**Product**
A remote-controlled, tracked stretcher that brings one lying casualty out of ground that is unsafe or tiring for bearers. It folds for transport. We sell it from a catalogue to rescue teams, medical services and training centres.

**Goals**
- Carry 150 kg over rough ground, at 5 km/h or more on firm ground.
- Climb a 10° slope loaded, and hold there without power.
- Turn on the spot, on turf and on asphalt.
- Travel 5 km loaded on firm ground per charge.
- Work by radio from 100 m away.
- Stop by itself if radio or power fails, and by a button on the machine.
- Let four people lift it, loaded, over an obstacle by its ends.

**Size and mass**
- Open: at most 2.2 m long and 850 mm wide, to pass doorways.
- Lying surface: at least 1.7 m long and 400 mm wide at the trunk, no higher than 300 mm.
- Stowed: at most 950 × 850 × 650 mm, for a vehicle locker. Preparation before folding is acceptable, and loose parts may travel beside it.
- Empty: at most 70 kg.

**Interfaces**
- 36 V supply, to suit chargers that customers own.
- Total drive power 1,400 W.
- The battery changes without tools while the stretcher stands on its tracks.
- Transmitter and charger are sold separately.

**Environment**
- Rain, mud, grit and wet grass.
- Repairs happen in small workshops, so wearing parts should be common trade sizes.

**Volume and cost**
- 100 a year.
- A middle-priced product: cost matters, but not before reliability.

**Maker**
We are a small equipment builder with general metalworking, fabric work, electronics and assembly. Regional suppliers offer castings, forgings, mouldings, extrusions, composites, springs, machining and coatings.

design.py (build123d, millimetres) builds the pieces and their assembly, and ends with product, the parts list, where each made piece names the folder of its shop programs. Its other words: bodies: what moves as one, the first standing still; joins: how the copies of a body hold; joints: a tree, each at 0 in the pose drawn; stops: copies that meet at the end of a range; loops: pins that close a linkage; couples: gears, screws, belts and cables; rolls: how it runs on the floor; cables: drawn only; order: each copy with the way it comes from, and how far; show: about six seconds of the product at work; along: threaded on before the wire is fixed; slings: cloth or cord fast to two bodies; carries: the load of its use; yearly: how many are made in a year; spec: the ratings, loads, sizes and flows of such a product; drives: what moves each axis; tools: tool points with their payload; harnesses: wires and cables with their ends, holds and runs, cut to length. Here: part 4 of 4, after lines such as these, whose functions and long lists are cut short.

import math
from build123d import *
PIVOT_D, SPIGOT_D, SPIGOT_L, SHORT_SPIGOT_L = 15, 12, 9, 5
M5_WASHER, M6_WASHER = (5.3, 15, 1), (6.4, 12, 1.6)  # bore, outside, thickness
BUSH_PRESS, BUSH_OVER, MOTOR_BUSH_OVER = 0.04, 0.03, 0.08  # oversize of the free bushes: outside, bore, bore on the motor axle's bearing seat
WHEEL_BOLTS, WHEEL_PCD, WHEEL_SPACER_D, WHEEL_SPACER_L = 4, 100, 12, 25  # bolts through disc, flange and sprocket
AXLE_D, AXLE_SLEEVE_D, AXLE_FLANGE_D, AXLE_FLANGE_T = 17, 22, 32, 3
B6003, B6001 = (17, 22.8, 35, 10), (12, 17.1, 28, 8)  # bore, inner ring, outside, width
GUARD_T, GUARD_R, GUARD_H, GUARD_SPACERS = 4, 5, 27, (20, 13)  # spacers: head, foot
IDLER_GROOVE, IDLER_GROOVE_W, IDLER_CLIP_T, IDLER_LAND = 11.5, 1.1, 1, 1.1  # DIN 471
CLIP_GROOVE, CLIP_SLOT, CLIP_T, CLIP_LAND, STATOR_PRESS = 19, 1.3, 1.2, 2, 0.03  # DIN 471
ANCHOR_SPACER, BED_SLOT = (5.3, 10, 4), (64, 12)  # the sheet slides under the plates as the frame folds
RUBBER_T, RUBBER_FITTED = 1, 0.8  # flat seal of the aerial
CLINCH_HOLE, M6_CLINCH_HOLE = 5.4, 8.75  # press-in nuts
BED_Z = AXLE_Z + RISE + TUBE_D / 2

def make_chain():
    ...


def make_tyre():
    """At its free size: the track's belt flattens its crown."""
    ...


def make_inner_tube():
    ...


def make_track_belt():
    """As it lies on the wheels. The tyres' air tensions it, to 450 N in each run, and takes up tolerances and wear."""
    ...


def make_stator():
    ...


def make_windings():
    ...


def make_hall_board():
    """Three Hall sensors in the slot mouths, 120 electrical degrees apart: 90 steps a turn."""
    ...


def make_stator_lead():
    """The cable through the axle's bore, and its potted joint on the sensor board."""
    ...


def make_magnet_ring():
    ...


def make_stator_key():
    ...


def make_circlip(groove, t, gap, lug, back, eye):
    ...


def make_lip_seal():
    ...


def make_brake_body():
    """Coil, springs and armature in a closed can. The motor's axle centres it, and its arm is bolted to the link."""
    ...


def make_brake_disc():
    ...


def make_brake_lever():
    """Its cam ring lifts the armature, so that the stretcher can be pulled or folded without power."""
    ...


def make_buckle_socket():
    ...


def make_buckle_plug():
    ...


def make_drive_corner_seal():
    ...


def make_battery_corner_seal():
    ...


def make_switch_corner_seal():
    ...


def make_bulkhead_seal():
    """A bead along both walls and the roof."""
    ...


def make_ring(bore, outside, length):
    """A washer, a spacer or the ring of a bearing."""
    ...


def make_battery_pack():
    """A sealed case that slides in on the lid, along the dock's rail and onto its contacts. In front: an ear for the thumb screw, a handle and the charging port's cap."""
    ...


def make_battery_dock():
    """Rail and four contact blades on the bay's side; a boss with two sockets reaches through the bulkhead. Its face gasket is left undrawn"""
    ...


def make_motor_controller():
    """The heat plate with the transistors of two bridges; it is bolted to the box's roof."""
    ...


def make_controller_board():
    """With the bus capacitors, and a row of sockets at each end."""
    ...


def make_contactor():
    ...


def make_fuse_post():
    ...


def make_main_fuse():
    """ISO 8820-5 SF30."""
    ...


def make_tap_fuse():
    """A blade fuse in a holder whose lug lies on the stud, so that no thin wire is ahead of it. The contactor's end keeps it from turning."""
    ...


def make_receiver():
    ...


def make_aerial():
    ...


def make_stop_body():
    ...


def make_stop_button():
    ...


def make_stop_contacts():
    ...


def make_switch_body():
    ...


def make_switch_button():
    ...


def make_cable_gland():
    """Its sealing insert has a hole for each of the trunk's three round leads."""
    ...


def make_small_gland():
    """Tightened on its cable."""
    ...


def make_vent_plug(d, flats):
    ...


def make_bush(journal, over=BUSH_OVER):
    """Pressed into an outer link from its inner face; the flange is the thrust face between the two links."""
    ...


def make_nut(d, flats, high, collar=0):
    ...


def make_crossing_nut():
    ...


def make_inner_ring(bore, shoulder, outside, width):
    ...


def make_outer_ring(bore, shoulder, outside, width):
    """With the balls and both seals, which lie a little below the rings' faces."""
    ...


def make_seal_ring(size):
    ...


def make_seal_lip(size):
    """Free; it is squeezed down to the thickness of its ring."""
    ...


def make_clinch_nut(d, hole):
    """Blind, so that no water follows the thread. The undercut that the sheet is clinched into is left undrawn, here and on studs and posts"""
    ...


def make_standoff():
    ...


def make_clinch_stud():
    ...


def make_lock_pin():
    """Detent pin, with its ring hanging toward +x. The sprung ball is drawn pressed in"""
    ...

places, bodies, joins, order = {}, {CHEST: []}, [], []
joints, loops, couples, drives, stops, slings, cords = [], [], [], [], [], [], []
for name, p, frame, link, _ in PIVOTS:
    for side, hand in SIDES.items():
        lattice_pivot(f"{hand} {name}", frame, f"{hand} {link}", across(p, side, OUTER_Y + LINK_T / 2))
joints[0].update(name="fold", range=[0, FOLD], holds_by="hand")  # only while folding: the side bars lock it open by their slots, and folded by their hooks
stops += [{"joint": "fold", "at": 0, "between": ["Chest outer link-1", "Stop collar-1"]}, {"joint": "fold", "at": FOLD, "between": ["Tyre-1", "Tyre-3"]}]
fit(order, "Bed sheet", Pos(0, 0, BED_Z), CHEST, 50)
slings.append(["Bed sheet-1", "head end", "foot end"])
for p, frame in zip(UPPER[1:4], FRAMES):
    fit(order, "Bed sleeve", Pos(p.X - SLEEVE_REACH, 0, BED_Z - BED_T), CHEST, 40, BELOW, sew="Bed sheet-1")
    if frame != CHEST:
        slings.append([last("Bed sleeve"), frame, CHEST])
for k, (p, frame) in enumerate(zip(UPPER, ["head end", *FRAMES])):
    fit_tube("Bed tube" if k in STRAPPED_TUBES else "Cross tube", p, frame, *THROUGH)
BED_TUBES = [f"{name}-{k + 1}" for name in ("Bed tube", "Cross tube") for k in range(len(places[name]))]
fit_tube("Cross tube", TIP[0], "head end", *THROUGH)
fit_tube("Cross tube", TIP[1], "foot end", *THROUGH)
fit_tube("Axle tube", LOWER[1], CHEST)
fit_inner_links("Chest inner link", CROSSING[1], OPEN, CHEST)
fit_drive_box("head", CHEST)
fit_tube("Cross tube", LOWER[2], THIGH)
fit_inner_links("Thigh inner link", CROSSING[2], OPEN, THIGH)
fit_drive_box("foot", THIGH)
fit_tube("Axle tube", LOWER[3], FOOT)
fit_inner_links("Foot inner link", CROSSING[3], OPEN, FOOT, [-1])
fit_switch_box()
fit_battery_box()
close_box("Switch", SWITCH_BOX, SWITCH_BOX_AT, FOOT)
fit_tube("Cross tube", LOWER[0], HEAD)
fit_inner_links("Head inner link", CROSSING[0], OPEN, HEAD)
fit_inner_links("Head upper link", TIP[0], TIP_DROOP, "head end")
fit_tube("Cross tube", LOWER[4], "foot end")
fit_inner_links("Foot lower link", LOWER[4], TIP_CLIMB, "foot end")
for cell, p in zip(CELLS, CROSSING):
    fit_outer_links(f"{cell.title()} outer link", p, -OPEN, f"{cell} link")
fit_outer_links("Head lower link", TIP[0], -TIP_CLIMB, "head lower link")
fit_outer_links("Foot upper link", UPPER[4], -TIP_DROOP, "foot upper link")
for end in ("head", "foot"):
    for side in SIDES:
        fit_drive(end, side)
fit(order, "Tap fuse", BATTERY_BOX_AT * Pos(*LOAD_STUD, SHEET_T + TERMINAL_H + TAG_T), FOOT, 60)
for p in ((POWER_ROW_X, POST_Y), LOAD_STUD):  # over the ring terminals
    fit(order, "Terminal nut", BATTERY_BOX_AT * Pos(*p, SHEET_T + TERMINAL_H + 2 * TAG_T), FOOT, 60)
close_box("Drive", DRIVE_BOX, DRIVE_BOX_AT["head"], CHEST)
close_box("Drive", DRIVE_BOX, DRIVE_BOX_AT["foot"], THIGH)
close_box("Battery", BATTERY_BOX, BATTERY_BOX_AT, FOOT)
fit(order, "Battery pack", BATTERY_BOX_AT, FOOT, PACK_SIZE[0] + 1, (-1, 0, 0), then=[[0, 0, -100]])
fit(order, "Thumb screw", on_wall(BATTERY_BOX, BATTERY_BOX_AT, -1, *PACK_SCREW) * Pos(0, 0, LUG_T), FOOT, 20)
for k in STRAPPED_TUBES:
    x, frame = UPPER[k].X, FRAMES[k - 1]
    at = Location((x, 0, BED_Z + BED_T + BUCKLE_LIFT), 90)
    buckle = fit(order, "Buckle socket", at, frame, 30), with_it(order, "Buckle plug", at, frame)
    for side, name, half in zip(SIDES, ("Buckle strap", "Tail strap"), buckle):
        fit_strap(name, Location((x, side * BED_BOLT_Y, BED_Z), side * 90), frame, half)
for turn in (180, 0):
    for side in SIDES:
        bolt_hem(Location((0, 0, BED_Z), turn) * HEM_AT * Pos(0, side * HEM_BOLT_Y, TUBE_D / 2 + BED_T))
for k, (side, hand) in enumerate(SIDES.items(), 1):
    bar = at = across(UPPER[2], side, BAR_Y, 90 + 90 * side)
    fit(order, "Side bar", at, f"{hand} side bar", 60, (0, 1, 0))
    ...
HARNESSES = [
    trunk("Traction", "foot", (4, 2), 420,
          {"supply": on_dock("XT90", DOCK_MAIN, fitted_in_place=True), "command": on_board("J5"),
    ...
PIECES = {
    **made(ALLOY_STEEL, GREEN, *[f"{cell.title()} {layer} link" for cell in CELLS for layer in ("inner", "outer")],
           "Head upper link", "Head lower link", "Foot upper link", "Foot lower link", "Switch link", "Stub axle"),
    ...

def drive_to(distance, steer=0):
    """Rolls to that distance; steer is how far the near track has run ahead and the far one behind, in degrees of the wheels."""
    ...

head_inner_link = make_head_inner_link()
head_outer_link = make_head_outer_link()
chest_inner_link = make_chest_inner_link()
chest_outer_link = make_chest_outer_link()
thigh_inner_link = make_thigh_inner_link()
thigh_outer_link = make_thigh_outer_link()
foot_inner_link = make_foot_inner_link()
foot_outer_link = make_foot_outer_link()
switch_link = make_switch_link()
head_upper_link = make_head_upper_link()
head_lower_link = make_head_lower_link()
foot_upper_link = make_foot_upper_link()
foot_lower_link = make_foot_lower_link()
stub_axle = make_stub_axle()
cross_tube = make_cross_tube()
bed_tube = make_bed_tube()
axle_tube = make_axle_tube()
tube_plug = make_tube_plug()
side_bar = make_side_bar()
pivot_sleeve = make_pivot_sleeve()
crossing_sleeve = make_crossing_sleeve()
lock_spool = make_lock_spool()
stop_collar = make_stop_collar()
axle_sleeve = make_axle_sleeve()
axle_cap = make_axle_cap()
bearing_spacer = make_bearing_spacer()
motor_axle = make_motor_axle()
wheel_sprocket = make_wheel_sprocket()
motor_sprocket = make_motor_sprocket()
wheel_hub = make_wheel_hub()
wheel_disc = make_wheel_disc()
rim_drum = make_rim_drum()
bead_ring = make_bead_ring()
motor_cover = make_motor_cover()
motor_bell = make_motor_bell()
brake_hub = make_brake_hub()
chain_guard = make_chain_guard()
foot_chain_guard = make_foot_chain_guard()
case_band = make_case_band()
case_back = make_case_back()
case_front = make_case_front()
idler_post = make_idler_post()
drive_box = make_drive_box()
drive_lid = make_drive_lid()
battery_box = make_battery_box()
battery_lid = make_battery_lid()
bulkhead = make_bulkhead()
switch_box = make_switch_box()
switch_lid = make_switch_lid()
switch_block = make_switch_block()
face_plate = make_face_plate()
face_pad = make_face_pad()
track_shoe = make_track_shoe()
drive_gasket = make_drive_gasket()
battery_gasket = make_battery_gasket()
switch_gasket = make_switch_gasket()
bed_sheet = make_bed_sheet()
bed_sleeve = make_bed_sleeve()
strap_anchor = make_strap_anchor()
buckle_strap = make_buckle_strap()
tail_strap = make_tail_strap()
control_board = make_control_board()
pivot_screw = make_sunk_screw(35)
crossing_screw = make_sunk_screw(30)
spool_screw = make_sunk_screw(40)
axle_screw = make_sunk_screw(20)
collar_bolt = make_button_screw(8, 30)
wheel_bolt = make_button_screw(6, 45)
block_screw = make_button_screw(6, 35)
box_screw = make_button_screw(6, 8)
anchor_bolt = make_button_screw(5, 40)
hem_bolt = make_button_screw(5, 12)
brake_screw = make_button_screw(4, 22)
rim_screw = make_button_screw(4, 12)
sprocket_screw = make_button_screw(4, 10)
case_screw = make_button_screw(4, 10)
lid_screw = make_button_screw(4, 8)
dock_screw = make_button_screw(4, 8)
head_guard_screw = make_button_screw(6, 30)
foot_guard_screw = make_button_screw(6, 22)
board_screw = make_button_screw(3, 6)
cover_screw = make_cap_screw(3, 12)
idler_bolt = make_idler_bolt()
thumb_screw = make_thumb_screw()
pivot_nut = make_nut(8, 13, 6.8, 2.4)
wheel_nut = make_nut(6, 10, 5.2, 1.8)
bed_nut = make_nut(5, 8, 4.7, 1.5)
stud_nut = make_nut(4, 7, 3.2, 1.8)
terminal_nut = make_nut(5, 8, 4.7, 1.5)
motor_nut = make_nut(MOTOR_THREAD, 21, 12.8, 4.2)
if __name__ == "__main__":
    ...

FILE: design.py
    aerial_nut = make_nut(6, 10, 3.2)
    clinch_stud = make_clinch_stud()
    bearing_6003_inner_ring = make_inner_ring(*B6003)
    bearing_6003_outer_ring = make_outer_ring(*B6003)
    bearing_6001_inner_ring = make_inner_ring(*B6001)
    bearing_6001_outer_ring = make_outer_ring(*B6001)
    pivot_bush = make_bush(PIVOT_D)
    motor_bush = make_bush(AXLE_D, MOTOR_BUSH_OVER)
    axle_bush = make_bush(AXLE_SLEEVE_D)
    bed_washer = make_ring(*M5_WASHER)
    idler_washer = make_ring(*M6_WASHER)
    anchor_spacer = make_ring(*ANCHOR_SPACER)
    wheel_spacer = make_ring(6.4, WHEEL_SPACER_D, WHEEL_SPACER_L)
    head_guard_spacer = make_ring(6.4, 14, GUARD_SPACERS[0])
    foot_guard_spacer = make_ring(6.4, 14, GUARD_SPACERS[1])
    stator_key = make_stator_key()
    stator_circlip = make_circlip(CLIP_GROOVE, CLIP_T, 3.6, 4, 2.6, 2)
    idler_circlip = make_circlip(IDLER_GROOVE, IDLER_CLIP_T, 2.4, 3.3, 1.8, 1.5)
    crossing_nut = make_crossing_nut()
    aerial_seal = make_ring(6, 12, RUBBER_T)
    clinch_nut = make_clinch_nut(4, CLINCH_HOLE)
    m6_clinch_nut = make_clinch_nut(6, M6_CLINCH_HOLE)
    standoff = make_standoff()
    m6_seal_ring = make_seal_ring(6)
    m6_seal_lip = make_seal_lip(6)
    m8_seal_ring = make_seal_ring(8)
    m8_seal_lip = make_seal_lip(8)
    m14_seal_ring = make_seal_ring(14)
    m14_seal_lip = make_seal_lip(14)
    drive_corner_seal = make_drive_corner_seal()
    battery_corner_seal = make_battery_corner_seal()
    switch_corner_seal = make_switch_corner_seal()
    bulkhead_seal = make_bulkhead_seal()
    track_belt = make_track_belt()
    lip_seal = make_lip_seal()
    chain = make_chain()
    tyre = make_tyre()
    inner_tube = make_inner_tube()
    stator = make_stator()
    windings = make_windings()
    magnet_ring = make_magnet_ring()
    hall_board = make_hall_board()
    stator_lead = make_stator_lead()
    lock_pin = make_lock_pin()
    brake_body = make_brake_body()
    brake_disc = make_brake_disc()
    brake_lever = make_brake_lever()
    buckle_socket = make_buckle_socket()
    buckle_plug = make_buckle_plug()
    battery_pack = make_battery_pack()
    battery_dock = make_battery_dock()
    motor_controller = make_motor_controller()
    controller_board = make_controller_board()
    contactor = make_contactor()
    fuse_post = make_fuse_post()
    main_fuse = make_main_fuse()
    tap_fuse = make_tap_fuse()
    receiver = make_receiver()
    aerial = make_aerial()
    stop_body = make_stop_body()
    stop_button = make_stop_button()
    stop_nut = make_ring(22, 29, 6)
    stop_contacts = make_stop_contacts()
    switch_body = make_switch_body()
    switch_button = make_switch_button()
    switch_nut = make_nut(16, 18, 3)
    cable_gland = make_cable_gland()
    vent_plug = make_vent_plug(25, 30)
    gland_nut = make_nut(25, 32, 6)
    small_gland = make_small_gland()
    small_vent_plug = make_vent_plug(12, 16)
    small_gland_nut = make_nut(12, 18, 5)

    assembly = Compound(children=[
        *[at * head_inner_link for at in places["Head inner link"]],  # Head inner link
        *[at * head_outer_link for at in places["Head outer link"]],  # Head outer link
        *[at * chest_inner_link for at in places["Chest inner link"]],  # Chest inner link
        *[at * chest_outer_link for at in places["Chest outer link"]],  # Chest outer link
        *[at * thigh_inner_link for at in places["Thigh inner link"]],  # Thigh inner link
        *[at * thigh_outer_link for at in places["Thigh outer link"]],  # Thigh outer link
        *[at * foot_inner_link for at in places["Foot inner link"]],  # Foot inner link
        *[at * foot_outer_link for at in places["Foot outer link"]],  # Foot outer link
        *[at * switch_link for at in places["Switch link"]],  # Switch link
        *[at * head_upper_link for at in places["Head upper link"]],  # Head upper link
        *[at * head_lower_link for at in places["Head lower link"]],  # Head lower link
        *[at * foot_upper_link for at in places["Foot upper link"]],  # Foot upper link
        *[at * foot_lower_link for at in places["Foot lower link"]],  # Foot lower link
        *[at * stub_axle for at in places["Stub axle"]],  # Stub axle
        *[at * cross_tube for at in places["Cross tube"]],  # Cross tube
        *[at * bed_tube for at in places["Bed tube"]],  # Bed tube
        *[at * axle_tube for at in places["Axle tube"]],  # Axle tube
        *[at * tube_plug for at in places["Tube plug"]],  # Tube plug
        *[at * side_bar for at in places["Side bar"]],  # Side bar
        *[at * pivot_sleeve for at in places["Pivot sleeve"]],  # Pivot sleeve
        *[at * crossing_sleeve for at in places["Crossing sleeve"]],  # Crossing sleeve
        *[at * lock_spool for at in places["Lock spool"]],  # Lock spool
        *[at * stop_collar for at in places["Stop collar"]],  # Stop collar
        *[at * axle_sleeve for at in places["Axle sleeve"]],  # Axle sleeve
        *[at * axle_cap for at in places["Axle cap"]],  # Axle cap
        *[at * bearing_spacer for at in places["Bearing spacer"]],  # Bearing spacer
        *[at * motor_axle for at in places["Motor axle"]],  # Motor axle
        *[at * wheel_sprocket for at in places["Wheel sprocket"]],  # Wheel sprocket
        *[at * motor_sprocket for at in places["Motor sprocket"]],  # Motor sprocket
        *[at * wheel_hub for at in places["Wheel hub"]],  # Wheel hub
        *[at * wheel_disc for at in places["Wheel disc"]],  # Wheel disc
        *[at * rim_drum for at in places["Rim drum"]],  # Rim drum
        *[at * bead_ring for at in places["Bead ring"]],  # Bead ring
        *[at * motor_cover for at in places["Motor cover"]],  # Motor cover
        *[at * motor_bell for at in places["Motor bell"]],  # Motor bell
        *[at * brake_hub for at in places["Brake hub"]],  # Brake hub
        *[at * chain_guard for at in places["Chain guard"]],  # Chain guard
        *[at * foot_chain_guard for at in places["Foot chain guard"]],  # Foot chain guard
        *[at * case_band for at in places["Case band"]],  # Case band
        *[at * case_back for at in places["Case back"]],  # Case back
        *[at * case_front for at in places["Case front"]],  # Case front
        *[at * idler_post for at in places["Idler post"]],  # Idler post
        *[at * drive_box for at in places["Drive box"]],  # Drive box
        *[at * drive_lid for at in places["Drive lid"]],  # Drive lid
        *[at * battery_box for at in places["Battery box"]],  # Battery box
        *[at * battery_lid for at in places["Battery lid"]],  # Battery lid
        *[at * bulkhead for at in places["Bulkhead"]],  # Bulkhead
        *[at * switch_box for at in places["Switch box"]],  # Switch box
        *[at * switch_lid for at in places["Switch lid"]],  # Switch lid
        *[at * switch_block for at in places["Switch block"]],  # Switch block
        *[at * face_plate for at in places["Face plate"]],  # Face plate
        *[at * face_pad for at in places["Face pad"]],  # Face pad
        *[at * track_shoe for at in places["Track shoe"]],  # Track shoe
        *[at * drive_gasket for at in places["Drive gasket"]],  # Drive gasket
        *[at * battery_gasket for at in places["Battery gasket"]],  # Battery gasket
        *[at * switch_gasket for at in places["Switch gasket"]],  # Switch gasket
        *[at * bed_sheet for at in places["Bed sheet"]],  # Bed sheet
        *[at * bed_sleeve for at in places["Bed sleeve"]],  # Bed sleeve
        *[at * strap_anchor for at in places["Strap anchor"]],  # Strap anchor
        *[at * buckle_strap for at in places["Buckle strap"]],  # Buckle strap
        *[at * tail_strap for at in places["Tail strap"]],  # Tail strap
        *[at * control_board for at in places["Control board"]],  # Control board
        *[at * pivot_screw for at in places["Pivot screw"]],  # Pivot screw
        *[at * crossing_screw for at in places["Crossing screw"]],  # Crossing screw
        *[at * spool_screw for at in places["Spool screw"]],  # Spool screw
        *[at * axle_screw for at in places["Axle screw"]],  # Axle screw
        *[at * collar_bolt for at in places["Collar bolt"]],  # Collar bolt
        *[at * wheel_bolt for at in places["Wheel bolt"]],  # Wheel bolt
        *[at * block_screw for at in places["Block screw"]],  # Block screw
        *[at * box_screw for at in places["Box screw"]],  # Box screw
        *[at * anchor_bolt for at in places["Anchor bolt"]],  # Anchor bolt
        *[at * hem_bolt for at in places["Hem bolt"]],  # Hem bolt
        *[at * brake_screw for at in places["Brake screw"]],  # Brake screw
        *[at * rim_screw for at in places["Rim screw"]],  # Rim screw
        *[at * sprocket_screw for at in places["Sprocket screw"]],  # Sprocket screw
        *[at * case_screw for at in places["Case screw, thread lock"]],  # Case screw, thread lock
        *[at * lid_screw for at in places["Lid screw"]],  # Lid screw
        *[at * dock_screw for at in places["Dock screw"]],  # Dock screw
        *[at * head_guard_screw for at in places["Head guard screw"]],  # Head guard screw
        *[at * foot_guard_screw for at in places["Foot guard screw"]],  # Foot guard screw
        *[at * board_screw for at in places["Board screw"]],  # Board screw
        *[at * cover_screw for at in places["Cover screw"]],  # Cover screw
        *[at * idler_bolt for at in places["Idler bolt, thread lock"]],  # Idler bolt, thread lock
        *[at * thumb_screw for at in places["Thumb screw"]],  # Thumb screw
        *[at * pivot_nut for at in places["Pivot nut"]],  # Pivot nut
        *[at * wheel_nut for at in places["Wheel nut"]],  # Wheel nut
        *[at * bed_nut for at in places["Bed nut"]],  # Bed nut
        *[at * stud_nut for at in places["Stud nut"]],  # Stud nut
        *[at * terminal_nut for at in places["Terminal nut"]],  # Terminal nut
        *[at * motor_nut for at in places["Motor nut"]],  # Motor nut
        *[at * aerial_nut for at in places["Aerial nut"]],  # Aerial nut
        *[at * clinch_stud for at in places["Clinch stud"]],  # Clinch stud
        *[at * bearing_6003_inner_ring for at in places["Bearing 6003 inner ring"]],  # Bearing 6003 inner ring
        *[at * bearing_6003_outer_ring for at in places["Bearing 6003 outer ring"]],  # Bearing 6003 outer ring
        *[at * bearing_6001_inner_ring for at in places["Bearing 6001 inner ring"]],  # Bearing 6001 inner ring
        *[at * bearing_6001_outer_ring for at in places["Bearing 6001 outer ring"]],  # Bearing 6001 outer ring
        *[at * pivot_bush for at in places["Pivot bush"]],  # Pivot bush
        *[at * motor_bush for at in places["Motor bush"]],  # Motor bush
        *[at * axle_bush for at in places["Axle bush"]],  # Axle bush
        *[at * bed_washer for at in places["Bed washer"]],  # Bed washer
        *[at * idler_washer for at in places["Idler washer"]],  # Idler washer
        *[at * anchor_spacer for at in places["Anchor spacer"]],  # Anchor spacer
        *[at * wheel_spacer for at in places["Wheel spacer"]],  # Wheel spacer
        *[at * head_guard_spacer for at in places["Head guard spacer"]],  # Head guard spacer
        *[at * foot_guard_spacer for at in places["Foot guard spacer"]],  # Foot guard spacer
        *[at * stator_key for at in places["Stator key"]],  # Stator key
        *[at * stator_circlip for at in places["Stator circlip"]],  # Stator circlip
        *[at * idler_circlip for at in places["Idler circlip"]],  # Idler circlip
        *[at * crossing_nut for at in places["Crossing nut"]],  # Crossing nut
        *[at * aerial_seal for at in places["Aerial seal"]],  # Aerial seal
        *[at * clinch_nut for at in places["Clinch nut"]],  # Clinch nut
        *[at * m6_clinch_nut for at in places["M6 clinch nut"]],  # M6 clinch nut
        *[at * standoff for at in places["Standoff"]],  # Standoff
        *[at * m6_seal_ring for at in places["M6 seal ring"]],  # M6 seal ring
        *[at * m6_seal_lip for at in places["M6 seal lip"]],  # M6 seal lip
        *[at * m8_seal_ring for at in places["M8 seal ring"]],  # M8 seal ring
        *[at * m8_seal_lip for at in places["M8 seal lip"]],  # M8 seal lip
        *[at * m14_seal_ring for at in places["M14 seal ring"]],  # M14 seal ring
        *[at * m14_seal_lip for at in places["M14 seal lip"]],  # M14 seal lip
        *[at * drive_corner_seal for at in places["Drive corner seal"]],  # Drive corner seal
        *[at * battery_corner_seal for at in places["Battery corner seal"]],  # Battery corner seal
        *[at * switch_corner_seal for at in places["Switch corner seal"]],  # Switch corner seal
        *[at * bulkhead_seal for at in places["Bulkhead seal"]],  # Bulkhead seal
        *[at * track_belt for at in places["Track belt"]],  # Track belt
        *[at * lip_seal for at in places["Lip seal"]],  # Lip seal
        *[at * chain for at in places["Chain"]],  # Chain
        *[at * tyre for at in places["Tyre"]],  # Tyre
        *[at * inner_tube for at in places["Inner tube"]],  # Inner tube
        *[at * stator for at in places["Stator"]],  # Stator
        *[at * windings for at in places["Windings"]],  # Windings
        *[at * magnet_ring for at in places["Magnet ring"]],  # Magnet ring
        *[at * hall_board for at in places["Hall board"]],  # Hall board
        *[at * stator_lead for at in places["Stator lead"]],  # Stator lead
        *[at * lock_pin for at in places["Lock pin"]],  # Lock pin
        *[at * brake_body for at in places["Brake body"]],  # Brake body
        *[at * brake_disc for at in places["Brake disc"]],  # Brake disc
        *[at * brake_lever for at in places["Brake lever"]],  # Brake lever
        *[at * buckle_socket for at in places["Buckle socket"]],  # Buckle socket
        *[at * buckle_plug for at in places["Buckle plug"]],  # Buckle plug
        *[at * battery_pack for at in places["Battery pack"]],  # Battery pack
        *[at * battery_dock for at in places["Battery dock"]],  # Battery dock
        *[at * motor_controller for at in places["Motor controller"]],  # Motor controller
        *[at * controller_board for at in places["Controller board"]],  # Controller board
        *[at * contactor for at in places["Contactor"]],  # Contactor
        *[at * fuse_post for at in places["Fuse post"]],  # Fuse post
        *[at * main_fuse for at in places["Main fuse"]],  # Main fuse
        *[at * tap_fuse for at in places["Tap fuse"]],  # Tap fuse
        *[at * receiver for at in places["Receiver"]],  # Receiver
        *[at * aerial for at in places["Aerial"]],  # Aerial
        *[at * stop_body for at in places["Stop body"]],  # Stop body
        *[at * stop_button for at in places["Stop button"]],  # Stop button
        *[at * stop_nut for at in places["Stop nut"]],  # Stop nut
        *[at * stop_contacts for at in places["Stop contacts"]],  # Stop contacts
        *[at * switch_body for at in places["Switch body"]],  # Switch body
        *[at * switch_button for at in places["Switch button"]],  # Switch button
        *[at * switch_nut for at in places["Switch nut"]],  # Switch nut
        *[at * cable_gland for at in places["Cable gland"]],  # Cable gland
        *[at * vent_plug for at in places["Vent plug"]],  # Vent plug
        *[at * gland_nut for at in places["Gland nut"]],  # Gland nut
        *[at * small_gland for at in places["Small gland"]],  # Small gland
        *[at * small_vent_plug for at in places["Small vent plug"]],  # Small vent plug
        *[at * small_gland_nut for at in places["Small gland nut"]],  # Small gland nut
    ])

product = {
    "name": "Tracked folding casualty evacuation stretcher",
    "yearly": 100,
    "pieces": PIECES,
    "bodies": bodies,
    "joins": joins,
    "joints": joints,
    "loops": loops,
    "couples": couples,
    "stops": stops,
    "drives": drives,
    "slings": slings,
    "rolls": {"along": [1, 0, 0], "wheels": []},
    "tools": [{"on": "Bed tube-2", "at": [0, 0, BED_Z], "payload_kg": 150}],  # the casualty lies on the whole bed
    "carries": [{"on": BED_TUBES, "newtons": 1470}],
    "harnesses": HARNESSES,
    "cables": cords,
    "order": order,
    "show": [
        {"move": {"power switch": 2.5}, "seconds": 0.4},
        {"move": drive_to(800), "seconds": 2.4},
        {"move": drive_to(800, 180), "seconds": 1.4},
        {"move": drive_to(0, 180), "seconds": 2.2},
    ],
    "spec": {"size": [1900, 770, 318], "grams": 54000, "volts": 36, "watts": 1400},
}
